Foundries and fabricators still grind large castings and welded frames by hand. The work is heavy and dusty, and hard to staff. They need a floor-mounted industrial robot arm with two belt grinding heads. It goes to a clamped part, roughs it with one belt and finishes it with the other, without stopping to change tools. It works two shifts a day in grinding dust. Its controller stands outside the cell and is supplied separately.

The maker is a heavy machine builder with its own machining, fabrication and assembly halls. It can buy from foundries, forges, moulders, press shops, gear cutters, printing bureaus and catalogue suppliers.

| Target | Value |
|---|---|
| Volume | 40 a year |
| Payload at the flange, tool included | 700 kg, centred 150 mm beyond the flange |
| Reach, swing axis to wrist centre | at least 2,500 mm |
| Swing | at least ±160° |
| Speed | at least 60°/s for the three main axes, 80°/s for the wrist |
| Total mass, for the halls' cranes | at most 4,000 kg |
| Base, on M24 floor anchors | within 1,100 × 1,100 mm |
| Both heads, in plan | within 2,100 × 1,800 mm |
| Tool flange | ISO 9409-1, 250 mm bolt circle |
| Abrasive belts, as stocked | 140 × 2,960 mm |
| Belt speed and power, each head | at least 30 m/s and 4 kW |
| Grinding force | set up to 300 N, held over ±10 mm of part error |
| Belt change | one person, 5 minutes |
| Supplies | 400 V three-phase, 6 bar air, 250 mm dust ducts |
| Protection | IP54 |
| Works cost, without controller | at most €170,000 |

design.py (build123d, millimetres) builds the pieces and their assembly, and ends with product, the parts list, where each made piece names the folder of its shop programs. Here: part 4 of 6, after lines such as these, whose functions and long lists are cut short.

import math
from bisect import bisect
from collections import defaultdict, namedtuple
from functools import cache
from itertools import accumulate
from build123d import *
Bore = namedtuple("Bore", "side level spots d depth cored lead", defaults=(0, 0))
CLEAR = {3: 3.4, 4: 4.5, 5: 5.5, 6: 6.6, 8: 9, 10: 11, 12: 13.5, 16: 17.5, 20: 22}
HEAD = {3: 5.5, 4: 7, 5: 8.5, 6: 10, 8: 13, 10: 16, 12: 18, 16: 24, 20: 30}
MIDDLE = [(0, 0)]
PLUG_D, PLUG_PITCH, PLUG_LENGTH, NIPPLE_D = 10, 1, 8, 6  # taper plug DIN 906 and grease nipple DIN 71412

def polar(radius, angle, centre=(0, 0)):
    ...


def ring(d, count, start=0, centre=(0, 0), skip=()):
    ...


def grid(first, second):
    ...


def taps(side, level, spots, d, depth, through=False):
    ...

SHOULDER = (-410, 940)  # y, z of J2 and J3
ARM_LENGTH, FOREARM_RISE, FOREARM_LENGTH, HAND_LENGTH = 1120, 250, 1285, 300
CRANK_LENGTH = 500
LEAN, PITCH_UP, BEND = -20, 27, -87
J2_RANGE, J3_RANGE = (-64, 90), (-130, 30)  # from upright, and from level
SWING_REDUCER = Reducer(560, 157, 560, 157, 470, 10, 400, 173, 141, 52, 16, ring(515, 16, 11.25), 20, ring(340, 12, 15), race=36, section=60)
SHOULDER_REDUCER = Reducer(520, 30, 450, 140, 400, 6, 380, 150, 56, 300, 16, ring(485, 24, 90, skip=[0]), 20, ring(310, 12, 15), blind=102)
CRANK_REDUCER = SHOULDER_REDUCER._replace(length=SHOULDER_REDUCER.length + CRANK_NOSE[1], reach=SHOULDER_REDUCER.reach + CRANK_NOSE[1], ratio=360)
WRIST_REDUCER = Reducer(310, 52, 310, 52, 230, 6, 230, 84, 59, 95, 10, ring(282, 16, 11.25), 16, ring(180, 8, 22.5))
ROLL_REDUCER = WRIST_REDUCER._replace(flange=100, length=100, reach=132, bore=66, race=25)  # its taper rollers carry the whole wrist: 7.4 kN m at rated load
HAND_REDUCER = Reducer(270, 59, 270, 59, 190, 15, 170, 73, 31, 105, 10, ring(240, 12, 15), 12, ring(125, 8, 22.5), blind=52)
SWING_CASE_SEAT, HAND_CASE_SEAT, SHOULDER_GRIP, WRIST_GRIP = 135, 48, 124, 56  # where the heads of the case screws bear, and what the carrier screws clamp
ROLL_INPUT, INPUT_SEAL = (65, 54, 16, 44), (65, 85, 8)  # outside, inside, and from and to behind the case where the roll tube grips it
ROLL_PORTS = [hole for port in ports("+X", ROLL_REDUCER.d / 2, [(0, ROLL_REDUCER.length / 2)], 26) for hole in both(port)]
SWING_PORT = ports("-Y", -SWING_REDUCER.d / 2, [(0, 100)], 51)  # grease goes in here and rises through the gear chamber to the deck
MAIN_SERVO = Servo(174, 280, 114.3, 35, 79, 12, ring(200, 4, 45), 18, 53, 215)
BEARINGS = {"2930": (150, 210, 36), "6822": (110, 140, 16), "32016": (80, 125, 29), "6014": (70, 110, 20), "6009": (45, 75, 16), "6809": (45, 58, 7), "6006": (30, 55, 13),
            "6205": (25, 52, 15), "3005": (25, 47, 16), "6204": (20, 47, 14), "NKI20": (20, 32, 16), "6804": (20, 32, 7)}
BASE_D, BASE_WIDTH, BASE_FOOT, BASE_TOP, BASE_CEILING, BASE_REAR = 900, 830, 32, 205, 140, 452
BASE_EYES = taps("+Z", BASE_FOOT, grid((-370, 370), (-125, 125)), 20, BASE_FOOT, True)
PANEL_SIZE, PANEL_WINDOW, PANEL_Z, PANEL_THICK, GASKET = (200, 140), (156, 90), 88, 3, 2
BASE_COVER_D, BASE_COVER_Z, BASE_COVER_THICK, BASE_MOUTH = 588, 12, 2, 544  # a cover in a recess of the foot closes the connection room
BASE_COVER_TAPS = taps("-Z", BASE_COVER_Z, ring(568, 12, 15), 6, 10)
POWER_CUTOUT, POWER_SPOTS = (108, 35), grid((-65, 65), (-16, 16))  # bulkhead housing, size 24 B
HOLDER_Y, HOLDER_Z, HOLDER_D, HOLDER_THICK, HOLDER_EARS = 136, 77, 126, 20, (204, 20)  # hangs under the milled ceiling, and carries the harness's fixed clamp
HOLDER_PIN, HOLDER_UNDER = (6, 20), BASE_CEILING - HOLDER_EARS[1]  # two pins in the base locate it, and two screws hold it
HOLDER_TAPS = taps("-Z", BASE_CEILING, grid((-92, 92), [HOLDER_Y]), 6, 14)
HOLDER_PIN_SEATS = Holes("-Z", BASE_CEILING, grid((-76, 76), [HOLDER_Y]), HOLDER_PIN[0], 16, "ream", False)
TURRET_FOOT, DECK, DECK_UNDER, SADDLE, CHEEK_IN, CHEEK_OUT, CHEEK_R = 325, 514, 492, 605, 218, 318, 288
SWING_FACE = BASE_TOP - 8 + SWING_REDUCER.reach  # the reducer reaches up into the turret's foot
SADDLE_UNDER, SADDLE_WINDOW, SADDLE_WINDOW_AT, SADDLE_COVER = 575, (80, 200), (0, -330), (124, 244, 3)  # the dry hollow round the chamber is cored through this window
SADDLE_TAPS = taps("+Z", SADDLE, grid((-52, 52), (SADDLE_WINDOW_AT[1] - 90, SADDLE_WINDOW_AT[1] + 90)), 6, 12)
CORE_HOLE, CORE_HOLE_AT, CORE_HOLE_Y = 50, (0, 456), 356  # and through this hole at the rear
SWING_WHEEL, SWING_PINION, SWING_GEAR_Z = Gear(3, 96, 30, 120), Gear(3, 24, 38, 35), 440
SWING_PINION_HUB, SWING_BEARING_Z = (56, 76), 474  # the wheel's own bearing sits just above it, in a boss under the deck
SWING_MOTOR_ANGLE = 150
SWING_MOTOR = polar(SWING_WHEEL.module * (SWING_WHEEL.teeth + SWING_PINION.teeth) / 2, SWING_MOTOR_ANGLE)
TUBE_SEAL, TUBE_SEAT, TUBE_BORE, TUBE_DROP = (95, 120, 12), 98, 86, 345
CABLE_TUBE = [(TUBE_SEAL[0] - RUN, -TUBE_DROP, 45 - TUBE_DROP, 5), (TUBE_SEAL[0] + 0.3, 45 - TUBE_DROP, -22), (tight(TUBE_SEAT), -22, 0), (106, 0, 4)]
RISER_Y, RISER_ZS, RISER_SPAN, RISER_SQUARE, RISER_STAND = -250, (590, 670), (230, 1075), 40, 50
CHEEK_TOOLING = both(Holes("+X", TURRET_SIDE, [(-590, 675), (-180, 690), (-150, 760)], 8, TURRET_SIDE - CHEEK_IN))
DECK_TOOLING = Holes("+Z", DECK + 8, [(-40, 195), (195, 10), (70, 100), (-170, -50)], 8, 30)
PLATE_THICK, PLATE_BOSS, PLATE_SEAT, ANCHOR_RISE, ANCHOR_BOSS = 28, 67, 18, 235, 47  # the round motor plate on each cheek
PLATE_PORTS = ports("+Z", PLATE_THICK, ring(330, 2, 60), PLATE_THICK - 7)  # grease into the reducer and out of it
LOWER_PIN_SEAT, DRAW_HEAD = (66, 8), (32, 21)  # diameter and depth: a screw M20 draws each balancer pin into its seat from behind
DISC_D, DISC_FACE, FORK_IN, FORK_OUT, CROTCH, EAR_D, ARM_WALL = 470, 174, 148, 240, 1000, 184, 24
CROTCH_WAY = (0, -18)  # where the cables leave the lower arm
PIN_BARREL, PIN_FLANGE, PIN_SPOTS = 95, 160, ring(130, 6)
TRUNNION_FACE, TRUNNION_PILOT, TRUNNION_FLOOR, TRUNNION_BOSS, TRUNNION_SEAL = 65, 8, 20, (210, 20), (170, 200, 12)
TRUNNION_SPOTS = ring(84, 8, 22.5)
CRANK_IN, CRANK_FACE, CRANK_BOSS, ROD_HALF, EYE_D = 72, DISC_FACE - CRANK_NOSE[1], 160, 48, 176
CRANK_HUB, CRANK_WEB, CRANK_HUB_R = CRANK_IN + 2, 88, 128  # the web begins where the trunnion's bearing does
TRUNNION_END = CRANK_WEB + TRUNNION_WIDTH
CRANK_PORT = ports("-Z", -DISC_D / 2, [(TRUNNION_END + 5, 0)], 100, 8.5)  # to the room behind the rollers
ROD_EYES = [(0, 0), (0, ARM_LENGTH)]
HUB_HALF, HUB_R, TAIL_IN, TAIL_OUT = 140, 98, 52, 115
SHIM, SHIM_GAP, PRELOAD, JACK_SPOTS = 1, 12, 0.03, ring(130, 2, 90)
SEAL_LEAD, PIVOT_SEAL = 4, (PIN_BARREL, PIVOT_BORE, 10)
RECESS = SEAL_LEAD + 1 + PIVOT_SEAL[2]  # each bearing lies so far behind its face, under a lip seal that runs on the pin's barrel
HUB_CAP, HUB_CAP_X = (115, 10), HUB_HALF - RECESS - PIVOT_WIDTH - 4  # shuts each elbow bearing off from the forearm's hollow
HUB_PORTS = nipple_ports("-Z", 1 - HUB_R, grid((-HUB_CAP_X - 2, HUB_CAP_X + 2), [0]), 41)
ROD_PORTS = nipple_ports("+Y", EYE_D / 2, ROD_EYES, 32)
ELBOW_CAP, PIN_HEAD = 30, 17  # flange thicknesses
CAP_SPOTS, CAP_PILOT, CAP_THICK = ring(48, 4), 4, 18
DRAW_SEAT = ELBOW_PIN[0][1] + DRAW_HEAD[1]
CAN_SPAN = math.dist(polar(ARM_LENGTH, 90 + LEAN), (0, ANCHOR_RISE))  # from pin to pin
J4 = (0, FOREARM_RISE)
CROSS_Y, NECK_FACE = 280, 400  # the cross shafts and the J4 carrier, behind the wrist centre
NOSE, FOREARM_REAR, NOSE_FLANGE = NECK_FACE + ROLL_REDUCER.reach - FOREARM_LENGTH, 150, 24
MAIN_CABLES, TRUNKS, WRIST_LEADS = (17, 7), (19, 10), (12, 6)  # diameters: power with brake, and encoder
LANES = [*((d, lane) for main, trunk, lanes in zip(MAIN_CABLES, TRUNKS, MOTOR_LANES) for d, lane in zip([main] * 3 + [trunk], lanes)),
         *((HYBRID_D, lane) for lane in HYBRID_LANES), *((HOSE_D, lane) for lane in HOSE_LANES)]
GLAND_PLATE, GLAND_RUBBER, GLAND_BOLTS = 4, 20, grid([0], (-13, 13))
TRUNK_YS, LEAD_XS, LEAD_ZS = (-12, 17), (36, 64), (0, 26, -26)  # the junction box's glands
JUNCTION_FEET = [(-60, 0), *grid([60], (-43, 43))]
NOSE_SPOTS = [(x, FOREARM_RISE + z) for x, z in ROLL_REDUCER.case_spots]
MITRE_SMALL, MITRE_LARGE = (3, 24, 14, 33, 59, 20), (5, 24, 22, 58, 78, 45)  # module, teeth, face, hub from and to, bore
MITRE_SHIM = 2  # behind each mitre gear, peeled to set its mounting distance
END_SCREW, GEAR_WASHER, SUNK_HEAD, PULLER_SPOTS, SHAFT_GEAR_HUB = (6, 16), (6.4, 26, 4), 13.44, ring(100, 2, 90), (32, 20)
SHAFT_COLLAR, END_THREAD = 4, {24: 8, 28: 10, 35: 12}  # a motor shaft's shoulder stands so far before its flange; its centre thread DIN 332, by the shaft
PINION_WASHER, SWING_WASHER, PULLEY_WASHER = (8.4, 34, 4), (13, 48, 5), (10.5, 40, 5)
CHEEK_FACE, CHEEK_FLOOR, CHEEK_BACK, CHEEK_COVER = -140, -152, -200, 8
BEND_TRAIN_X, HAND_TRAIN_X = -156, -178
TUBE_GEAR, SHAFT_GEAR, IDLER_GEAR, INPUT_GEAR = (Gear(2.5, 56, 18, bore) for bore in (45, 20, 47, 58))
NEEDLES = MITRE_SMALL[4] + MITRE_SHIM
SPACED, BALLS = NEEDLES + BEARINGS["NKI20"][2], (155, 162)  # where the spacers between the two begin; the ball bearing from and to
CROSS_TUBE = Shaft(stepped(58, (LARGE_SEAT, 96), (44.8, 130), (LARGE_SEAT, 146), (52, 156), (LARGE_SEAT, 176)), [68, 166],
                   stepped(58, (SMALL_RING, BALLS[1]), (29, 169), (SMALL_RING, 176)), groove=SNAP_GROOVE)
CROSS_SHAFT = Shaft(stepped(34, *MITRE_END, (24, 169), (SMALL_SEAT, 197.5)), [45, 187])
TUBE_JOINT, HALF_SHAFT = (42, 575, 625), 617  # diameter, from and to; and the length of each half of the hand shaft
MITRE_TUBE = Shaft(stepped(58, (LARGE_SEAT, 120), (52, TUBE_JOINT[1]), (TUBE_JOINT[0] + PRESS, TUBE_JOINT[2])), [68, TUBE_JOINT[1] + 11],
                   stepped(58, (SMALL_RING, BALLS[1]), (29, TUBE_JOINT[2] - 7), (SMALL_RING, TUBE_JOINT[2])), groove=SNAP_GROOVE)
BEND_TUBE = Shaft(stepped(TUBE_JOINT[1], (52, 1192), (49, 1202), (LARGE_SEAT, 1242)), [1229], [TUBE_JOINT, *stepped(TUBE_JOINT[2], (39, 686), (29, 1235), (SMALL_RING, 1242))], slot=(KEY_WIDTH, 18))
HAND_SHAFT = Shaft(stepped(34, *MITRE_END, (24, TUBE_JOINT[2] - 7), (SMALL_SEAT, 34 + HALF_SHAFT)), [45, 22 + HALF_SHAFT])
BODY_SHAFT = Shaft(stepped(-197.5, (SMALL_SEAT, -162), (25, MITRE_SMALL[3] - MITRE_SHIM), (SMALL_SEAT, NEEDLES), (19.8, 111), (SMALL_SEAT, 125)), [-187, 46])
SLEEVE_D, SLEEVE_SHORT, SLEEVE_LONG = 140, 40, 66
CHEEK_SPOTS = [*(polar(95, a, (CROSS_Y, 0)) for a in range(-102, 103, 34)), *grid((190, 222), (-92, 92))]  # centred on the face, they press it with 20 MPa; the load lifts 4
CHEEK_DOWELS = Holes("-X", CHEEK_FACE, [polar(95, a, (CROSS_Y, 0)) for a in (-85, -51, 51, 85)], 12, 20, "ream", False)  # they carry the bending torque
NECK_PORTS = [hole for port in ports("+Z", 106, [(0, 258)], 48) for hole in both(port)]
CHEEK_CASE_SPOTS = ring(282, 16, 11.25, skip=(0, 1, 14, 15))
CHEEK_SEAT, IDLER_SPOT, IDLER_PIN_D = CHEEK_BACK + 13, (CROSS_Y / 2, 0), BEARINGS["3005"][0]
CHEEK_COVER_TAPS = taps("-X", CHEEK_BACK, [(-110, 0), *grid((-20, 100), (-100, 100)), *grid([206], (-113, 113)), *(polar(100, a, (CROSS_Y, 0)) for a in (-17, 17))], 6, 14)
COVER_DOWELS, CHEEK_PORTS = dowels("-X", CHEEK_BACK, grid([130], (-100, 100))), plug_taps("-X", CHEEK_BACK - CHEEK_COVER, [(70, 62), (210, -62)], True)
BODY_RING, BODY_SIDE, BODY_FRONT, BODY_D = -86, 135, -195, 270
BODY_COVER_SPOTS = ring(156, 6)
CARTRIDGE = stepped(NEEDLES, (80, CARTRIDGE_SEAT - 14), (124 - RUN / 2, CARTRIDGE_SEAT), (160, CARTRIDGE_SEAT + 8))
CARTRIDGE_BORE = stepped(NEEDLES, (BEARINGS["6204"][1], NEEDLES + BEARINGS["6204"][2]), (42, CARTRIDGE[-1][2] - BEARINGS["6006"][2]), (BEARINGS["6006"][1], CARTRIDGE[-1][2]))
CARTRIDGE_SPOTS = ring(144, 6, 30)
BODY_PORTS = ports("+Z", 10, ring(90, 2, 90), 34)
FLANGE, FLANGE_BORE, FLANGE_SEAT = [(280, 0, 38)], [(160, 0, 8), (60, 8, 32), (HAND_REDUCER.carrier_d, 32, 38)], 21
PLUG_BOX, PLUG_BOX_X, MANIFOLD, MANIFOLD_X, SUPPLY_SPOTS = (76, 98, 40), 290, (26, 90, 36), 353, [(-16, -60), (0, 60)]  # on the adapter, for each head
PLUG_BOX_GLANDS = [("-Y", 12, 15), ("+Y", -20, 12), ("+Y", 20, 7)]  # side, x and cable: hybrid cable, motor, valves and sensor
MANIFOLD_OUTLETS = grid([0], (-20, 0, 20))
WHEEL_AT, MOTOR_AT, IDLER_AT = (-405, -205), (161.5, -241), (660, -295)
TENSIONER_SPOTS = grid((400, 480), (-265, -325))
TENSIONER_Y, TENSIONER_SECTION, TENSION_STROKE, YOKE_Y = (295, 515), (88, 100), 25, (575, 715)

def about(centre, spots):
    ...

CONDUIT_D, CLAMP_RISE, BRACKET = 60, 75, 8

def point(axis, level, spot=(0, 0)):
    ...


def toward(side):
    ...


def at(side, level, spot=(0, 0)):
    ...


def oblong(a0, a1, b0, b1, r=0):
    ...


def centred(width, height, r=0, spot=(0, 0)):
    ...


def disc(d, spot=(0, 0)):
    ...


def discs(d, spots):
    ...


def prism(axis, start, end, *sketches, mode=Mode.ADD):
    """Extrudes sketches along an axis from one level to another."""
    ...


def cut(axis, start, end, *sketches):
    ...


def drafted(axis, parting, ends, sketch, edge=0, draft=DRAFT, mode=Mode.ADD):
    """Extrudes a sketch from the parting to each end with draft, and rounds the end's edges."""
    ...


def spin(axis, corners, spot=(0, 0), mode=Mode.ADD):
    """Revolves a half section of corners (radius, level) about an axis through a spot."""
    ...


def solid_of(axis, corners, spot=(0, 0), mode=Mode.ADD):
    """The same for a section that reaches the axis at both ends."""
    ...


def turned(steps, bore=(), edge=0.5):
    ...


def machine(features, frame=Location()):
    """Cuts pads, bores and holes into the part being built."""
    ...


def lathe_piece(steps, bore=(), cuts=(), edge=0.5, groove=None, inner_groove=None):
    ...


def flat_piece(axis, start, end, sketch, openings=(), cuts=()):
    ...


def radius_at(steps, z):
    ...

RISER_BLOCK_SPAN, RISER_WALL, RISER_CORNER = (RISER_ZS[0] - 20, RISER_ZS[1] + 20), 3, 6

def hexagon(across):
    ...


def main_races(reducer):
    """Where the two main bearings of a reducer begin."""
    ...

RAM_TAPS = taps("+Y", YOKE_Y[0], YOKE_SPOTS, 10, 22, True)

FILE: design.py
def make_tensioner_ram():
    with BuildPart() as ram:
        prism("Y", 355, 375, disc(50, (0, IDLER_AT[1])))
        prism("Y", 375, YOKE_Y[0] - 22, centred(30, 36, 4, (0, IDLER_AT[1])))
        prism("Y", YOKE_Y[0] - 22, YOKE_Y[0], centred(*TENSIONER_SECTION, 3, (0, IDLER_AT[1])))
        machine([RAM_TAPS])
    return ram.part


REGULATOR_SPOTS = [spot for spot in TENSIONER_SPOTS if spot[1] > IDLER_AT[1]]


def make_regulator():
    """Pressure regulator with its bracket, which lies on x = 0."""
    with BuildPart() as valve:
        prism("X", -5, 0, centred(110, 44, 6, (0, -8)))
        cut("X", -5, 0, *discs(CLEAR[10], grid((-40, 40), [0])))
        prism("X", -125, -5, centred(44, 40, 8, (0, -8)))
        solid_of("Z", [(30, 14, 5), (33, -85, 14), (9, -95), (9, -135)], (-88, 0))
        prism("X", -122, -54, disc(10, (0, -128)))
    return valve.part


def make_star_knob(d, stud, neck):
    with BuildPart() as knob:
        turned([(8, -stud, 0), (20, 0, neck), (d, neck, neck + 17)])
        cut("Z", neck, neck + 17, *discs(16, ring(d + 6, 5, 36)))
    return knob.part


def clamp_ring(centre, axis="X"):
    r = CONDUIT_D / 2
    spin(axis, [(r + 6, -26), (r + 19, -26, 3), (r + 19, -14), (r + 26, -14, 3), (r + 26, 14, 3), (r + 19, 14), (r + 19, 26, 3), (r + 6, 26), (r + 1.5, 0)], centre)


def make_conduit_clamp(stud=False):
    with BuildPart() as clamp:
        clamp_ring((0, CLAMP_RISE))
        prism("Z", 0, 30, centred(46, 50, 8))
        prism("X", -10, 10, centred(26, 20, 4, (0, CLAMP_RISE + 60)))  # latch
        if stud:
            prism("Z", -16, 0, disc(12))
        else:
            machine([taps("-Z", 0, MIDDLE, 12, 22)])
    return clamp.part


RING_SEAT = Pos(0, 130, 30) * Rot(0, 40, 0)  # where the swivel holds the end ring


def make_end_ring():
    """Ball-jointed end ring of the conduit; its axis is x."""
    with BuildPart() as end:
        spin("X", [(36, -35), (70, -35, 8), (70, 35, 12), (48, 35), (31.5, 0)])
    return end.part


def make_ring_swivel():
    saddle = flat_piece("X", -25, 25, oblong(-88, -60, -55, 55, 4), [disc(140)])
    with BuildPart() as swivel:
        turned([(60, 0, 60)], [(CLEAR[12], 0, 45), (22, 45, 60)], 3)
        prism("Y", 20, 48, disc(44, (0, 30)))
        add(RING_SEAT * saddle)
    return swivel.part


def make_conduit_socket():
    with BuildPart() as socket:
        turned([(104, 0, 8), (68, 8, 95)], [(CONDUIT_D + 1, 0, 95)])
        cut("X", -40, 0, centred(50, 56, 12, (0, 38)))
        cut("Z", 0, 8, *discs(CLEAR[6], ring(84, 2, 90)))
    return socket.part


def make_panel_socket(d):
    return lathe_piece([(d, -18, 0), (d + 10, 0, 5), (d + 4, 5, 30)], cuts=[Bore("+Z", 30, MIDDLE, d - 2, 18)])


def make_air_socket():
    return lathe_piece([(16, -18, 0), (24, 0, 6), (19, 6, 26)], [(10, -18, 26)])


def make_power_socket():
    with BuildPart() as socket:
        prism("Z", 0, 4, centred(140, 43, 5))
        prism("Z", 4, 27, centred(120, 43, 5))
        prism("Z", -15, 0, centred(104, 33, 2))
        cut("Z", 12, 27, centred(112, 35, 2))
        cut("Z", 0, 4, *discs(CLEAR[4], POWER_SPOTS))
    return socket.part


def make_rubber_plug(hole, length, head=0, bore=0):
    """A grommet, or a plug that its hole squeezes by 0.8 a side; both are drawn free."""
    return lathe_piece([(hole + (0.4 if bore else 1.6), -length, 0), *[(head, 0, 2)] * bool(head)], [(bore, -length, 2 * bool(head))] * bool(bore))


def make_tube_gland():
    """Slit to each hole, so that it goes round lines that have their plugs on; it is drawn free."""
    return flat_piece("Z", -GLAND_PLATE - GLAND_RUBBER, -GLAND_PLATE, disc(TUBE_BORE + 0.6), [*(disc(d, lane) for d, lane in LANES), *discs(6, GLAND_BOLTS)])

def make_gland_clamp():
    """Two bolts draw its plates together and squeeze the rubber onto the lines and the tube."""
    foot = -2 * GLAND_PLATE - GLAND_RUBBER
    with BuildPart() as clamp:
        for z in (foot, -GLAND_PLATE):
            prism("Z", z, z + GLAND_PLATE, disc(TUBE_BORE - 1))
        cut("Z", foot, 0, *(disc(d + 1, lane) for d, lane in LANES))
        prism("Z", foot, 0, *discs(6, GLAND_BOLTS))
        prism("Z", 0, 6, *discs(HEAD[6], GLAND_BOLTS))
        cut("Z", 3, 6, *(Pos(*spot) * hexagon(5) for spot in GLAND_BOLTS))
    return clamp.part


def make_tube_cap():
    inside = RISER_SQUARE - 2 * RISER_WALL + 0.4
    with BuildPart() as cap:
        prism("Z", 0, 4, centred(RISER_SQUARE, RISER_SQUARE, RISER_CORNER))
        prism("Z", -12, 0, centred(inside, inside, RISER_CORNER - RISER_WALL + 0.2))
    return cap.part


def gland(side, level, spot, d, wall):
    """A sealing gland for a cable, on a box's wall."""
    way = sum(toward(side))
    prism(side[1], level - 2 * way, level + 16 * way, disc(d + 10, spot))
    cut(side[1], level - wall * way, level + 16 * way, disc(d, spot))


def make_junction_box():
    with BuildPart() as box:
        prism("Z", 0, 5, centred(140, 100, 8))
        drafted("Z", 5, [88], centred(100, 92, 10))
        prism("Z", 88, 98, centred(104, 96, 12))
        cut("Z", 5, 82, centred(88, 80, 8))
        cut("Z", 0, 5, *discs(CLEAR[6], JUNCTION_FEET))
        for trunk, y, lead, x in zip(TRUNKS, TRUNK_YS, WRIST_LEADS, LEAD_XS):
            gland("-Z", 0, (y, 0), trunk, 6)
            for z in LEAD_ZS:
                gland("+X", 49, (z, x), lead, 8)
    return box.part


def make_plug_box():
    width, length, height = PLUG_BOX
    with BuildPart() as box:
        prism("Z", 0, 4, centred(width, length + 40, 5))
        prism("Z", 4, height, centred(width, length, 5))
        cut("Z", 4, height - 3, centred(width - 6, length - 6, 2))
        for side, x, d in PLUG_BOX_GLANDS:
            gland(side, sum(toward(side)) * length / 2, (x, 24), d, 4)
        cut("Z", 0, 4, *discs(CLEAR[6], SUPPLY_SPOTS))
    return box.part


def make_air_manifold():
    width, length, height = MANIFOLD
    with BuildPart() as block:
        prism("Z", 0, 4, centred(44, PLUG_BOX[1] + 40, 3))
        prism("Z", 4, height, centred(width, length, 3))
        gland("-Y", -length / 2, (0, 24), 10, length - 20)
        for spot in MANIFOLD_OUTLETS:
            gland("+Z", height, spot, 8, height - 24)
        cut("Z", 0, 4, *discs(CLEAR[6], SUPPLY_SPOTS))
    return block.part


def make_protector():
    """Takes the wear where the conduit rubs on the wrist."""
    with BuildPart() as collar:
        spin("Z", [(CONDUIT_D / 2, -20), (CONDUIT_D / 2 + 12, -20, 9), (CONDUIT_D / 2 + 12, 20, 9), (CONDUIT_D / 2, 20)])
    return collar.part


def make_battery_pack():
    with BuildPart() as pack:
        prism("Z", 0, 66, *discs(34, grid((-17.5, 17.5), (-17.5, 17.5))))
        prism("Z", 2, 64, centred(40, 40))
    return pack.part


# ================================================================ where each copy stands, and the order of assembly
FLOOR = Location()
ARM = Pos(0, *SHOULDER) * Rot(LEAN, 0, 0)
CRANK = Pos(0, *SHOULDER) * Rot(-PITCH_UP, 0, 0)
ROD = CRANK * Pos(0, CRANK_LENGTH, 0) * Rot(PITCH_UP + LEAN, 0, 0)
FORE = ARM * Pos(0, 0, ARM_LENGTH) * Rot(-LEAN - PITCH_UP, 0, 0)
WRIST = FORE * Pos(0, -FOREARM_LENGTH, FOREARM_RISE)
HAND = WRIST * Rot(-90 - BEND, 0, 0)
TOOL = HAND * Pos(0, 0, -HAND_LENGTH)
ANCHOR = (SHOULDER[0], SHOULDER[1] + ANCHOR_RISE)
CAN = Pos(FORE.position) * Rot(-math.degrees(math.asin((FORE.position.Y - ANCHOR[0]) / CAN_SPAN)), 0, 0)
CROSS = (CROSS_Y, 0)
TOP_GLAND = Pos(0, 0, DECK + CABLE_TUBE[-1][2])
BASE_GLAND = Pos(0, HOLDER_Y - GLAND_RUBBER / 2 - GLAND_PLATE, HOLDER_Z) * Rot(90, 0, 180)

PLACES, BODIES, SCREWS = defaultdict(list), defaultdict(list, base=[]), {}
JOINS, JOINTS, COUPLES, LOOPS, SPRINGS, DRIVES = [], [], [], [], [], []


def xyz(vector):
    return [round(v, 5) for v in vector]


def where(frame, *p):
    return xyz((frame * Pos(*p)).position)


def heading(frame, way):
    return xyz((frame * Pos(toward(way) if isinstance(way, str) else Vector(way))).position - frame.position)


def opposite(side):
    return {"+": "-", "-": "+"}[side[0]] + side[1]


def aimed(side, level, spot=(0, 0), angle=0):
    return Plane(point(side, level, spot), x_dir=point(side, 0, polar(1, angle)), z_dir=toward(side)).location


def upright(side, level, spot):
    return aimed(side, level, spot, 180 * (side == "-X"))


def fit(piece, body, place, to=None, how="press"):
    """Places one more copy of a piece on a body, and gives its name."""
    PLACES[piece].append(place)
    name = f"{piece}-{len(PLACES[piece])}"
    BODIES[body].append(name)
    if to:
        JOINS.append([name, to, how])
    return name


def put(names, frame=None, *moves):
    """A step of the order; moves are (side, distance), from the copy's place outward."""
    step = {"put": [names] if isinstance(names, str) else list(names)}
    if len(moves) == 1:
        step |= {"from": heading(frame, moves[0][0]), "travel": moves[0][1]}
    elif moves:
        step["path"] = [heading(frame, toward(side) * distance) for side, distance in moves]
    return [step]


def group(name, steps, frame, *moves):
    return [{"group": name, "steps": steps}] + put("@" + name, frame, *moves)


def screws(body, frame, side, level, spots, d, length, travel=None, *further):
    """Cap screws of class 12.9, set with thread locker; faces that close a grease room get liquid gasket."""
    SCREWS[f"Screw M{d}x{length}"] = (d, length)
    return put([fit(f"Screw M{d}x{length}", body, frame * at(side, level, spot)) for spot in spots], frame, (side, travel or length + 10), *further)


def screws_on_washers(body, side, level, spots, length):
    washers = put([fit("Washer M8", body, at(side, level, spot)) for spot in spots], FLOOR, (side, 20))
    return washers + screws(body, FLOOR, side, level + 1.6 * sum(toward(side)), spots, 8, length)


def end_screw(body, face):
    """Clamps a small gear on its shaft; z leads out of the gear's face."""
    return put(fit("Gear washer", body, face), face, ("+Z", 10)) + put(fit("Sunk screw", body, face * Pos(0, 0, GEAR_WASHER[2])), face, ("+Z", 20))


def motor_end_screw(body, face, washer, size, shaft, length):
    """Clamps a pinion or pulley against the shoulder of a motor's shaft."""
    return put(fit(washer, body, face), face, ("+Z", 10)) + screws(body, face, "+Z", size[2], MIDDLE, END_THREAD[shaft], length)


def plugged(body, frame, port):
    """Closes grease ports: a room has a plug to fill it by and one to drain or vent it, a pivot has a nipple."""
    piece = "Grease plug" if port.d == PLUG_D else "Grease nipple"
    return put([fit(piece, body, frame * at(port.side, port.level, spot)) for spot in port.spots], frame, (port.side, 20))


def dowelled(body, frame, holes, into, proud=12):
    return put([fit("Small dowel", body, frame * at(holes.side, holes.level, spot) * Pos(0, 0, proud - 24), into) for spot in holes.spots], frame, (holes.side, 30))


def bearing(size, place, outer_body, housing, inner_body, shaft):
    """A ring is pressed into the housing or onto the shaft that is named; otherwise its seat is a sliding one."""
    return [fit(f"Outer ring {size}", outer_body, place, housing), fit(f"Inner ring {size}", inner_body, place, shaft)]


def key(body, shaft_place, d, z, piece="Key"):
    return fit(piece, body, shaft_place * Pos(d / 2, 0, z))


def hinge(name, on, frame, side, level=0, spot=(0, 0), moves=None, **more):
    JOINTS.append({"name": name, "type": "hinge", "on": on, "moves": moves or name, "at": where(frame, point(side, level, spot)), "axis": heading(frame, side), **more})


def slide(name, on, moves, frame, side, origin, travel):
    JOINTS.append({"name": name, "type": "slide", "on": on, "moves": moves, "at": where(frame, origin), "axis": heading(frame, side), "range": travel})


def couple(follows, drive, ratio, follower, driver, **more):
    COUPLES.append({"follows": follows, "drive": drive, "ratio": ratio, "between": [follower, driver], **more})


Unit = namedtuple("Unit", "case carrier input seal first second")
Motor = namedtuple("Motor", "stator rotor brake encoder")


def reducer(kind, spec, place, case_body, carrier_body, input_body):
    return Unit(fit(f"{kind} case", case_body, place), fit(f"{kind} carrier", carrier_body, place), fit(f"{kind} input", input_body, place),
                fit(f"{kind} seal", case_body, place * Pos(0, 0, spec.length - 8)), *(fit(f"{kind} main bearing", case_body, place * Pos(0, 0, z)) for z in main_races(spec)))


def servo(kind, spec, body, rotor_body, place, rotor_place=None):
    return Motor(fit(f"{kind} stator", body, place), fit(f"{kind} rotor", rotor_body, rotor_place or place),
                 fit(f"{kind} brake", body, place * Pos(0, 0, 12 - spec.length)), fit(f"{kind} encoder", body, place * at("-Z", -spec.length)))


def meshed(wheel, pinion, angle):
    """Where a pinion's first tooth points, if it stands at that angle from a wheel whose first tooth is at 0."""
    return angle + 180 - (180 - angle * wheel.teeth) / pinion.teeth


def drive(joint, motor, rated, peak, speed, **more):
    DRIVES.append({"joint": joint, "by": list(motor[:2]), "rated": rated, "peak": peak, "speed": speed, **more})


def axis_drive(joint, motor, spec, ratio, efficiency, speed, **more):
    drive(joint, motor, *(int(torque * ratio * efficiency / 50) * 50 for torque in (spec.torque, spec.peak)), speed, brake=True, **more)


def swing_joint():
    """J1: the reducer's carrier stands on the base, and its case turns with the turret."""
    hinge("J1", "base", FLOOR, "+Z", SWING_FACE - 56, moves="turret", range=[-180, 180])
    hinge("swing input", "turret", FLOOR, "+Z", SWING_FACE - 56)
    unit = reducer("Swing", SWING_REDUCER, at("-Z", SWING_FACE), "turret", "base", "swing input")
    couple("swing input", "J1", SWING_REDUCER.ratio, unit.input, unit.carrier, unit=True)
    steps = put(fit("Turret", "turret", FLOOR))  # it hangs in a turning stand until the base is on and shut
    mouths = [*CHEEK_TOOLING, *(f._replace(side=opposite(f.side), level=math.copysign(CHEEK_IN, f.level)) for f in CHEEK_TOOLING), DECK_TOOLING._replace(level=DECK)]
    for f in mouths:
        steps += put([fit("Hole plug", "turret", at(f.side, f.level, spot), "Turret-1") for spot in f.spots], FLOOR, (f.side, 30))
    steps += put(fit("Core plug", "turret", at("+Y", CORE_HOLE_Y, CORE_HOLE_AT), "Turret-1"), FLOOR, ("+Y", 30))
    steps += put(fit("Saddle cover", "turret", FLOOR), FLOOR, ("+Z", 700)) + screws("turret", FLOOR, "+Z", SADDLE + SADDLE_COVER[2], SADDLE_TAPS.spots, 6, 12)
    geared = put(unit) + put(fit("Swing wheel", "swing input", at("+Z", SWING_GEAR_Z), unit.input), FLOOR, ("+Z", 60))
    geared += put(bearing("6822", at("+Z", SWING_BEARING_Z), "turret", None, "swing input", unit.input), FLOOR, ("+Z", 30))
    steps += group("swing reducer", geared + plugged("turret", PLACES["Swing case"][0], SWING_PORT[0]), FLOOR, ("-Z", 280))
    steps += screws("turret", FLOOR, "-Z", SWING_FACE - SWING_CASE_SEAT, SWING_REDUCER.case_spots, 16, 160, 200)
    foot = put(fit("Base", "base", FLOOR)) + put(fit("Tube seal", "base", at("-Z", BASE_TOP - 8), "Base-1"), FLOOR, ("+Z", 30))
    foot += put([fit("Eyebolt", "base", at("+Z", BASE_FOOT, spot)) for spot in BASE_EYES.spots], FLOOR, ("+Z", 220))
    foot += put([fit("Holder pin", "base", at("-Z", BASE_CEILING + 0.6 * HOLDER_PIN[1], spot), "Base-1") for spot in HOLDER_PIN_SEATS.spots], FLOOR, ("-Z", 160))
    steps += group("foot", foot, FLOOR, ("-Z", 40))
    steps += screws("base", FLOOR, "-Z", BASE_CEILING, SWING_REDUCER.carrier_spots, 20, 90, 240)
    steps += put(fit("Cable tube", "turret", at("+Z", DECK), "Turret-1"), FLOOR, ("+Z", 380))
    steps += put(fit("Tube grommet", "turret", at("-Z", DECK - TUBE_DROP), "Cable tube-1"), FLOOR, ("-Z", 200))
    steps += put(fit("Harness holder", "base", FLOOR), FLOOR, ("-Z", 160))
    return steps + screws("base", FLOOR, "-Z", HOLDER_UNDER, HOLDER_TAPS.spots, 6, 30, 160)


def shut_base():
    """The harness comes in with the socket panel, through the holder, round its loop and up the tube. It is greased, and clamped with J1 at 0."""
    recess = at("-Z", BASE_COVER_Z)
    steps = put([fit("Tube gland", "turret", TOP_GLAND, "Cable tube-1"), fit("Gland clamp", "turret", TOP_GLAND)], FLOOR, ("+Z", 40))
    steps += put([fit("Tube gland", "base", BASE_GLAND, "Harness holder-1"), fit("Gland clamp", "base", BASE_GLAND)], FLOOR, ("-Y", 40), ("-Z", 140))
    steps += put(fit("Base gasket", "base", recess), FLOOR, ("-Z", 30)) + put(fit("Base cover", "base", recess * Pos(0, 0, GASKET)), FLOOR, ("-Z", 30))
    return steps + screws("base", FLOOR, "-Z", BASE_COVER_Z - GASKET - BASE_COVER_THICK, BASE_COVER_TAPS.spots, 6, 12)


def swing_motor():
    hinge("swing motor", "turret", FLOOR, "+Z", DECK + 100, SWING_MOTOR)
    turn = meshed(SWING_WHEEL, SWING_PINION, SWING_MOTOR_ANGLE)
    motor = servo("Main", MAIN_SERVO, "turret", "swing motor", at("-Z", DECK, SWING_MOTOR), aimed("-Z", DECK, SWING_MOTOR, turn))
    pinion = fit("Swing pinion", "swing motor", aimed("+Z", DECK - SHAFT_COLLAR - SWING_PINION_HUB[1], SWING_MOTOR, turn), motor.rotor)
    couple("swing motor", "swing input", -SWING_WHEEL.teeth / SWING_PINION.teeth, pinion, "Swing wheel-1")
    axis_drive("J1", motor, MAIN_SERVO, SWING_REDUCER.ratio * SWING_WHEEL.teeth / SWING_PINION.teeth, 0.82, 80)
    clamp = motor_end_screw("swing motor", PLACES["Swing pinion"][0] * at("-Z", 0), "Swing washer", SWING_WASHER, MAIN_SERVO.shaft, 30)
    steps = group("swing drive", put(motor) + put(pinion, FLOOR, ("-Z", 90)) + clamp, FLOOR, ("+Z", 140), ("+Y", 500))
    return steps + screws("turret", FLOOR, "+Z", DECK + MAIN_SERVO.flange, about(SWING_MOTOR, MAIN_SERVO.spots), 12, 40, 360, ("-X", 700))


def arm_and_crank():
    """They are joined on the bench, and lowered between the cheeks as one."""
    steps = put(fit("Lower arm", "arm", ARM)) + put(fit("Trunnion", "arm", ARM * at("-X", TRUNNION_END)), ARM, ("+X", 200))
    steps += screws("arm", ARM, "+X", TRUNNION_FACE - TRUNNION_PILOT + TRUNNION_FLOOR, TRUNNION_SPOTS, 12, 40, 100)
    hub = put(fit("Crank", "crank", CRANK)) + put(fit("Trunnion seal", "crank", CRANK * at("-X", CRANK_HUB + TRUNNION_SEAL[2]), "Crank-1"), CRANK, ("+X", 110))
    hub += put(bearing("2930", CRANK * at("+X", CRANK_WEB), "crank", "Crank-1", "arm", "Trunnion-1"), CRANK, ("+X", 100))
    return group("arm and crank", steps + group("crank hub", hub + plugged("crank", CRANK, CRANK_PORT[0]), FLOOR, ("+X", 200)), FLOOR, ("+Z", 700))


def shoulder_joints():
    """J2 on the left cheek turns the lower arm; J3 on the right cheek turns the crank."""
    # The controller also keeps 40 to 156 degrees between lower arm and forearm, for a reach of 2823; each range is given as if it were free of the other
    hinge("J2", "turret", FLOOR, "+X", -250, SHOULDER, "arm", range=[end - LEAN for end in J2_RANGE], after={"J3": -13 - PITCH_UP})
    hinge("J3", "turret", FLOOR, "-X", 250, SHOULDER, "crank", range=[end - PITCH_UP for end in J3_RANGE], after={"J2": 50 - LEAN})
    steps = arm_and_crank()
    for s, joint, link, kind, spec in ((-1, "J2", "arm", "Shoulder", SHOULDER_REDUCER), (1, "J3", "crank", "Crank", CRANK_REDUCER)):
        out, rotor = "+X" if s > 0 else "-X", f"{link} motor"
        hinge(rotor, "turret", FLOOR, opposite(out), s * 500, SHOULDER)
        unit = reducer(kind, spec, upright(opposite(out), s * CHEEK_OUT, SHOULDER), "turret", link, rotor)
        motor = servo("Main", MAIN_SERVO, "turret", rotor, upright(opposite(out), s * (CHEEK_OUT + PLATE_BOSS), SHOULDER))
        couple(rotor, joint, spec.ratio, unit.input, unit.carrier, unit=True)
        axis_drive(joint, motor, MAIN_SERVO, spec.ratio, 0.9, 80)
        plate = fit("Shoulder plate", "turret", upright(out, s * CHEEK_OUT, SHOULDER))
        spots = about(SHOULDER, ring(310, 12, 15 + (LEAN if s < 0 else -PITCH_UP)))
        steps += put(unit, FLOOR, (out, 220)) + screws(link, FLOOR, out, s * (CHEEK_OUT - spec.reach + SHOULDER_GRIP), spots, 20, 150, 230)
        PLACES[f"{kind} carrier"][-1] = (ARM if s < 0 else CRANK) * at(opposite(out), s * CHEEK_OUT)
        pinned = put(plate) + put(fit("Lower pin", "turret", at(out, s * (CHEEK_OUT + ANCHOR_BOSS), ANCHOR)), FLOOR, (out, 40))
        pinned += screws("turret", FLOOR, opposite(out), s * (CHEEK_OUT + DRAW_HEAD[1]), [ANCHOR], 20, 40, 70)
        steps += group(f"{link} motor plate", pinned, FLOOR, (out, 100)) + screws("turret", FLOOR, out, s * (CHEEK_OUT + PLATE_SEAT), about(SHOULDER, spec.case_spots), 16, 80, 120)
        steps += plugged("turret", PLACES["Shoulder plate"][-1], PLATE_PORTS[0])
        steps += put(motor, FLOOR, (out, 150)) + screws("turret", FLOOR, out, s * (CHEEK_OUT + PLATE_BOSS + MAIN_SERVO.flange), about(SHOULDER, MAIN_SERVO.spots), 12, 35)
    return steps


def half_shims(body, flange, *further):
    """They slide in under a pin's flange from both sides, before its screws."""
    other = flange * Rot(0, 0, 180)
    return put(fit("Pin shim", body, flange), flange, ("+X", 100)) + put(fit("Pin shim", body, other), other, ("+X", 100), *further)


def sealed_pivot(face, body, housing, pin_body, pin):
    """A taper roller bearing and its lip seal, behind the face of a link."""
    steps = put(bearing("32016", face * at("-Z", -RECESS), body, housing, pin_body, pin), face, ("+Z", 70))
    return steps + put(fit("Pivot seal", body, face * Pos(0, 0, -PIVOT_SEAL[2]), housing), face, ("+Z", 40))


def linkage():
    """The parallelogram of lower arm, crank, rod and forearm."""
    hinge("elbow", "arm", FORE, "+X", moves="forearm")
    hinge("rod", "crank", ROD, "+X")
    LOOPS.append({"between": ["rod", "forearm"], "at": where(FORE, 0, CRANK_LENGTH, 0), "axis": [1, 0, 0]})
    rod, forearm, pins = put(fit("Link rod", "rod", ROD)), put(fit("Forearm", "forearm", FORE)), []
    for s, out in ((-1, "-X"), (1, "+X")):
        elbow = fit("Elbow pin", "arm", ARM * at(out, s * FORK_OUT, (0, ARM_LENGTH)))
        tail = fit("Tail pin", "forearm", FORE * at(out, s * TAIL_OUT, (CRANK_LENGTH, 0)))
        forearm += put(fit("Hub cap", "forearm", FORE * at(opposite(out), s * HUB_CAP_X), "Forearm-1"), FORE, (out, 80))
        rod += sealed_pivot(ROD * at(out, s * ROD_HALF), "rod", "Link rod-1", "crank", "Crank pin-1" if s > 0 else None)
        rod += sealed_pivot(ROD * at(out, s * ROD_HALF, ROD_EYES[1]), "rod", "Link rod-1", "forearm", tail)
        forearm += sealed_pivot(FORE * at(out, s * HUB_HALF), "forearm", "Forearm-1", "arm", elbow)
        bolted = put(elbow) + put(fit("Upper pin", "arm", FORE * at(out, s * (FORK_OUT + ELBOW_CAP))), FLOOR, (out, 80)) + screws("arm", PLACES["Elbow pin"][-1], "-Z", DRAW_SEAT, MIDDLE, 20, 110, 140)
        pins += group(f"bolted {elbow.lower()}", bolted, FLOOR, (out, 170)) + half_shims("arm", PLACES["Elbow pin"][-1])
        pins += screws("arm", ARM, out, s * (FORK_OUT + PIN_HEAD), about((0, ARM_LENGTH), PIN_SPOTS), 12, 35, 60)
        pins += put(tail, FLOOR, (out, 150)) + half_shims("forearm", PLACES["Tail pin"][-1]) + screws("forearm", FORE, out, s * (TAIL_OUT + PIN_HEAD), about((CRANK_LENGTH, 0), PIN_SPOTS), 12, 35)
    rod, forearm = rod + plugged("rod", ROD, ROD_PORTS[0]), forearm + plugged("forearm", FORE, HUB_PORTS[0])
    steps = put(fit("Arm grommet", "arm", ARM * at("+Z", CROTCH, CROTCH_WAY), "Lower arm-1"), ARM, ("+Z", 240)) + group("rear rod", rod, FLOOR, ("+Y", 500))
    steps += put(fit("Crank pin", "crank", CRANK * at("+X", CRANK_BOSS, (CRANK_LENGTH, 0))), FLOOR, ("+X", 240)) + half_shims("crank", PLACES["Crank pin"][0], ("-Y", 180), ("-X", 400))
    steps += screws("crank", CRANK, "+X", CRANK_BOSS + PIN_HEAD, about((CRANK_LENGTH, 0), PIN_SPOTS), 12, 35)
    cap = CRANK * at("-X", RECESS - ROD_HALF, (CRANK_LENGTH, 0))
    steps += put(fit("Cap shim", "crank", cap * Pos(0, 0, -CAP_PILOT - SHIM)), FLOOR, ("-X", 30)) + put(fit("Pin cap", "crank", cap), FLOOR, ("-X", 30))
    steps += screws("crank", CRANK, "-X", RECESS - ROD_HALF - CAP_THICK, about((CRANK_LENGTH, 0), CAP_SPOTS), 8, 40)
    return steps + group("upper arm", forearm, ARM, ("+Z", 300)) + pins


def keyed(body, place, shaft, k, *moves):
    z = shaft.keys[k]
    return put(key(body, place, 2 * radius_at(shaft.steps, z), z), place, *moves)


def shimmed_mitre(size, body, place, shaft):
    """The shim and then the gear go onto a shaft's end; z leads away from the cone's apex."""
    back = {"Small": MITRE_SMALL, "Large": MITRE_LARGE}[size][4]
    return put(fit(f"{size} shim", body, place * Pos(0, 0, back)), place, ("-Z", 40)), put(fit(f"{size} mitre", body, place, shaft), place, ("-Z", 40))


def mitre_set(apex, tube_body, tube, tube_spec, shaft, shaft_spec, size, length, twist):
    """A tube and the shaft inside it, each with its mitre gear, in a sleeve with two bearings."""
    shaft_body, face, inner = shaft.lower(), MITRE_LARGE[4] + MITRE_SHIM, apex * Rot(0, 0, twist)
    tube, shaft, sleeve = fit(tube, tube_body, apex), fit(shaft, shaft_body, inner), fit(f"{size} sleeve", "wrist", apex * Pos(0, 0, face))
    steps = put(sleeve) + put(bearing("6009", apex * Pos(0, 0, face), "wrist", None, tube_body, tube), apex, ("-Z", 30))
    steps += put(fit(f"{size} spacer", tube_body, apex * Pos(0, 0, face + 16)), apex, ("+Z", 60))
    steps += put(bearing("6009", apex * Pos(0, 0, face + length - 16), "wrist", None, tube_body, tube), apex, ("+Z", 30)) + put(tube, apex, ("+Z", 110))
    shim, mitre = shimmed_mitre("Large", tube_body, apex, tube)
    steps += shim + keyed(tube_body, apex, tube_spec, 0, ("+X", 8), ("-Z", 50)) + mitre + put(shaft, apex, ("+Z", shaft_spec.steps[-1][2]))
    steps += put(bearing("6804", apex * Pos(0, 0, BALLS[0]), tube_body, None, shaft_body, shaft), apex, ("-Z", 140))
    steps += put([fit("Inner spacer", shaft_body, apex * Pos(0, 0, SPACED)), fit("Outer spacer", tube_body, apex * Pos(0, 0, SPACED))], apex, ("-Z", 130))
    steps += put(bearing("NKI20", apex * Pos(0, 0, NEEDLES), tube_body, None, shaft_body, shaft), apex, ("-Z", 50))
    steps += put(fit("Snap ring", tube_body, apex * at("-Z", NEEDLES), tube, "snap"), apex, ("-Z", 40))
    steps += put(bearing("6804", apex * Pos(0, 0, tube_spec.bore[-1][1]), tube_body, None, shaft_body, shaft), apex, ("+Z", 40))
    shim, mitre = shimmed_mitre("Small", shaft_body, inner, shaft)
    return steps + shim + keyed(shaft_body, inner, shaft_spec, 0, ("+X", 8), ("-Z", 50)) + mitre + end_screw(shaft_body, inner * at("-Z", MITRE_SMALL[3]))


def drive_shafts(apex):
    """The rear lengths of the J6 shaft and the J5 tube, which run through the forearm. They are joined on the bench, where the front ends can be backed."""
    front = PLACES["Hand shaft"][0]
    rear = front * Pos(0, 0, HALF_SHAFT)
    muff = fit("Shaft muff", "hand shaft", front, "Hand shaft-1")
    shaft, tube = fit("Hand shaft", "hand shaft", rear, muff), fit("Bend tube", "bend tube", apex, "Mitre tube-1")
    steps = keyed("hand shaft", front, HAND_SHAFT, 1, ("+X", 20)) + put(muff, apex, ("+Z", 40))
    steps += group("rear shaft", put(shaft) + keyed("hand shaft", rear, HAND_SHAFT, 0, ("+X", 20)), apex, ("+Z", 40))
    steps += keyed("bend tube", apex, MITRE_TUBE, 1, ("+X", 20)) + put(tube, apex, ("+Z", 710))
    return steps + put(bearing("6804", apex * Pos(0, 0, BEND_TUBE.bore[-1][1]), "bend tube", None, "hand shaft", shaft), apex, ("+Z", 40))


def input_cartridge(shaft):
    """The J6 reducer's input pinion with its two bearings and its mitre gear."""
    apex = HAND * at("-Z", 0)
    steps = put(shaft) + put(bearing("6006", apex * Pos(0, 0, CARTRIDGE_BORE[-1][1]), "hand", None, "hand input", shaft), apex, ("-Z", 160))
    steps += put(fit("Input cartridge", "hand", apex), apex, ("-Z", 160)) + put(bearing("6204", apex * Pos(0, 0, NEEDLES), "hand", None, "hand input", shaft), apex, ("-Z", 50))
    shim, mitre = shimmed_mitre("Small", "hand input", apex, shaft)
    steps += shim + keyed("hand input", apex, CROSS_SHAFT, 0, ("+X", 20)) + mitre + end_screw("hand input", apex * at("-Z", MITRE_SMALL[3]))
    return group("hand cartridge", steps, apex, ("+Z", 200)) + screws("hand", apex, "+Z", CARTRIDGE[-1][2], CARTRIDGE_SPOTS, 6, 20, 80)


def hand():
    """The tilting body with the J5 and J6 reducers and the tool flange."""
    hinge("J5", "wrist", WRIST, "-X", CHEEK_FACE + 26, moves="hand", range=[-122 - BEND, 122 - BEND])
    hinge("J6", "hand", HAND, "-Z", BODY_FRONT - 30, moves="flange", range=[-360, 360])
    hinge("bend input", "wrist", WRIST, "-X", CHEEK_FACE + 26)
    hinge("hand input", "hand", HAND, "-Z", BODY_FRONT - 30)
    hinge("body shaft", "hand", HAND, "+X")
    turning = reducer("Hand", HAND_REDUCER, HAND * at("-Z", BODY_FRONT), "hand", "flange", "hand input")
    bending = reducer("Wrist", WRIST_REDUCER, WRIST * at("+X", CHEEK_FACE), "wrist", "hand", "bend input")
    PLACES["Wrist carrier"][-1] = HAND * at("+X", CHEEK_FACE)
    steps = put(fit("Wrist body", "hand", HAND))
    steps += input_cartridge(turning.input) + put([part for part in turning if part != turning.input], HAND, ("-Z", 100))
    steps += screws("hand", HAND, "-Z", BODY_FRONT - HAND_CASE_SEAT, HAND_REDUCER.case_spots, 10, 65, 100)
    steps += put(fit("Tool flange", "flange", TOOL), TOOL, ("-Z", 30)) + screws("flange", TOOL, "-Z", FLANGE_SEAT, HAND_REDUCER.carrier_spots, 12, 30, 60)
    across = HAND * at("+X", 0)
    shaft = fit("Body shaft", "body shaft", across)
    driver = fit("Small mitre", "body shaft", across, shaft)
    front, back = (put(fit("Small shim", "body shaft", across * Pos(0, 0, z)), HAND, ("+X", 120)) for z in (MITRE_SMALL[3] - MITRE_SHIM, MITRE_SMALL[4]))
    geared = put(shaft) + front + keyed("body shaft", across, BODY_SHAFT, 1, ("+X", 20)) + put(driver, HAND, ("+X", 120)) + back
    geared += put(fit("Thrust sleeve", "body shaft", across * Pos(0, 0, NEEDLES)), HAND, ("+X", 90))
    cover = fit("Body cover", "hand", HAND * at("+X", BODY_SIDE))  # warmed, it slips over the bearing
    geared += put(bearing("6204", HAND * at("+X", BODY_SIDE - 24), "hand", cover, "body shaft", shaft), HAND, ("+X", 30))
    steps += group("hand drive", geared + put(cover, HAND, ("+X", 40)), HAND, ("+X", 350))
    steps += screws("hand", HAND, "+X", BODY_SIDE + 10, BODY_COVER_SPOTS, 6, 20) + plugged("hand", PLACES["Body cover"][0], BODY_PORTS[0])
    steps += put(bending, HAND, ("-X", 160)) + screws("hand", HAND, "-X", CHEEK_FACE + WRIST_REDUCER.reach - WRIST_GRIP, WRIST_REDUCER.carrier_spots, 16, 80, 180)
    steps += put(bearing("6204", WRIST * at("+X", HAND_TRAIN_X + MITRE_SHIM), "bend input", None, "body shaft", shaft), HAND, ("-X", 50))
    couple("bend input", "J5", -WRIST_REDUCER.ratio, bending.input, bending.carrier, unit=True)
    couple("hand input", "J6", HAND_REDUCER.ratio, turning.input, turning.carrier, unit=True)
    couple("body shaft", "hand input", -1, driver, "Small mitre-3")
    return group("tilting body", steps, WRIST, ("+X", 360)), bending


TWIST = -90 - BEND  # how far the J6 train stands turned by the bend of J5

def wrist():
    """J4 reducer, neck with two mitre pairs, and the cheek with a train of three gears for each of J5 and J6."""
    hinge("J4", "forearm", WRIST, "-Y", NECK_FACE + 58, moves="wrist", range=[-360, 360])
    hinge("roll tube", "forearm", WRIST, "-Y", NECK_FACE + 58)
    across, along = WRIST * at("-X", 0, CROSS), WRIST * at("+Y", CROSS_Y)
    for body in ("cross tube", "cross shaft"):
        hinge(body, "wrist", across, "+Z", 110)
    for body in ("bend tube", "hand shaft"):
        hinge(body, "wrist", along, "+Z", 100)
    steps = put(fit("Wrist neck", "wrist", WRIST)) + plugged("wrist", WRIST, NECK_PORTS[0]) + plugged("wrist", WRIST, NECK_PORTS[1])
    steps += group("cross drive", mitre_set(across, "cross tube", "Cross tube", CROSS_TUBE, "Cross shaft", CROSS_SHAFT, "Long", SLEEVE_LONG, -TWIST), across, ("+Z", 160))
    steps += group("long drive", mitre_set(along, "bend tube", "Mitre tube", MITRE_TUBE, "Hand shaft", HAND_SHAFT, "Short", SLEEVE_SHORT, TWIST) + drive_shafts(along), along, ("+Z", 160))
    nose = FORE * at("-Y", NOSE, J4)
    rolling = reducer("Roll", ROLL_REDUCER, nose, "forearm", "wrist", "roll tube")
    couple("roll tube", "J4", -ROLL_REDUCER.ratio, rolling.input, rolling.carrier, unit=True)
    steps += put(rolling, FORE, ("+Y", 1200)) + screws("wrist", nose, "-Z", ROLL_REDUCER.reach - WRIST_GRIP, ROLL_REDUCER.carrier_spots, 16, 80, 180)
    steps += plugged("forearm", nose, ROLL_PORTS[0]) + plugged("forearm", nose, ROLL_PORTS[1])
    back = nose * at("-Z", INPUT_SEAL[2] - ROLL_REDUCER.spigot)
    steps += put([fit("Roll cover", "forearm", back, rolling.case), fit("Input seal", "forearm", back, "Roll cover-1")], FORE, ("+Y", 1100))
    steps += put(fit("Roll tube", "roll tube", FORE * at("+Y", 0, J4), rolling.input), FORE, ("+Y", 1100))
    steps += put(bearing("6809", along * Pos(0, 0, BEND_TUBE.steps[-1][1]), "roll tube", None, "bend tube", "Bend tube-1"), FORE, ("+Y", 90))
    steps += put([fit("Dowel", "wrist", WRIST * at("+X", CHEEK_FACE - 18, spot), "Wrist neck-1") for spot in CHEEK_DOWELS.spots], WRIST, ("-X", 30))
    steps += put(fit("Wrist cheek", "wrist", WRIST), WRIST, ("-X", 80)) + screws("wrist", WRIST, "-X", CHEEK_SEAT, CHEEK_SPOTS, 12, 65, 90)
    tilting, bending = hand()
    steps += tilting + screws("wrist", WRIST, "-X", CHEEK_SEAT, CHEEK_CASE_SPOTS, 10, 65, 90)
    sideways = (("+X", 8), ("+Z", 60))
    steps += put(fit("Input gear", "bend input", WRIST * at("-X", BEND_TRAIN_X), bending.input), WRIST, ("-X", 60)) + keyed("cross tube", across, CROSS_TUBE, 1, *sideways)
    steps += put(fit("Tube gear", "cross tube", WRIST * at("-X", BEND_TRAIN_X, CROSS), "Cross tube-1"), WRIST, ("-X", 60))
    steps += put(fit("Idler pin", "wrist", WRIST * at("-X", 0, IDLER_SPOT), "Wrist cheek-1"), WRIST, ("-X", 70))
    for body, x, turn in (("bend idler", BEND_TRAIN_X, 0), ("hand idler", HAND_TRAIN_X, -TWIST)):
        hinge(body, "wrist", WRIST, "-X", x - 9, IDLER_SPOT)
        gear = fit("Idler gear", body, WRIST * aimed("-X", x, IDLER_SPOT, turn + 180 / IDLER_GEAR.teeth))
        steps += group(body, put(gear) + put(bearing("3005", WRIST * at("-X", x, IDLER_SPOT), body, gear, "wrist", None), WRIST, ("+X", 30)), WRIST, ("-X", 70))
        steps += put(fit("Idler spacer", "wrist", WRIST * at("-X", x - BEARINGS["3005"][2], IDLER_SPOT)), WRIST, ("-X", 50))
    for piece, spec, k, spot, out in (("Body shaft", BODY_SHAFT, 0, (0, 0), "-Z"), ("Cross shaft", CROSS_SHAFT, 1, CROSS, "+Z")):
        steps += put(fit("Small shim", piece.lower(), WRIST * at("+X", HAND_TRAIN_X, spot)), WRIST, ("-X", 40)) + keyed(piece.lower(), PLACES[piece][0], spec, k, sideways[0], (out, 60))
        steps += put(fit("Shaft gear", piece.lower(), WRIST * aimed("-X", HAND_TRAIN_X, spot, TWIST), piece + "-1"), WRIST, ("-X", 40))
        steps += end_screw(piece.lower(), WRIST * at("-X", HAND_TRAIN_X - SHAFT_GEAR_HUB[1], spot))
    # The wrist is a differential: J4 carries both inner shafts round, and J5 the J6 train. Each couple names its main driver only
    couple("bend idler", "bend input", -1, "Idler gear-1", "Input gear-1")
    couple("cross tube", "bend idler", -1, "Tube gear-1", "Idler gear-1")
    couple("bend tube", "cross tube", -1, "Large mitre-2", "Large mitre-1")
    couple("hand idler", "body shaft", 1, "Idler gear-2", "Shaft gear-1")
    couple("cross shaft", "hand idler", -1, "Shaft gear-2", "Idler gear-2")
    couple("hand shaft", "cross shaft", -1, "Small mitre-2", "Small mitre-1")
    steps += dowelled("wrist", WRIST, COVER_DOWELS, "Wrist cheek-1", CHEEK_COVER) + put(fit("Cheek cover", "wrist", WRIST), WRIST, ("-X", 20))
    steps += screws("wrist", WRIST, "-X", CHEEK_BACK - CHEEK_COVER, CHEEK_COVER_TAPS.spots, 6, 20) + plugged("wrist", WRIST, CHEEK_PORTS)
    steps = group("wrist unit", steps, FORE, ("-Y", 1150))
    for name, (x, z) in zip(screws("forearm", FORE, "+Y", NOSE + NOSE_FLANGE, NOSE_SPOTS, 10, 40)[0]["put"], ROLL_REDUCER.case_spots):
        steps.append({"put": [name], "path": [heading(FORE, (0, 50, 0)), heading(FORE, (x, 0, z))]})
    return steps
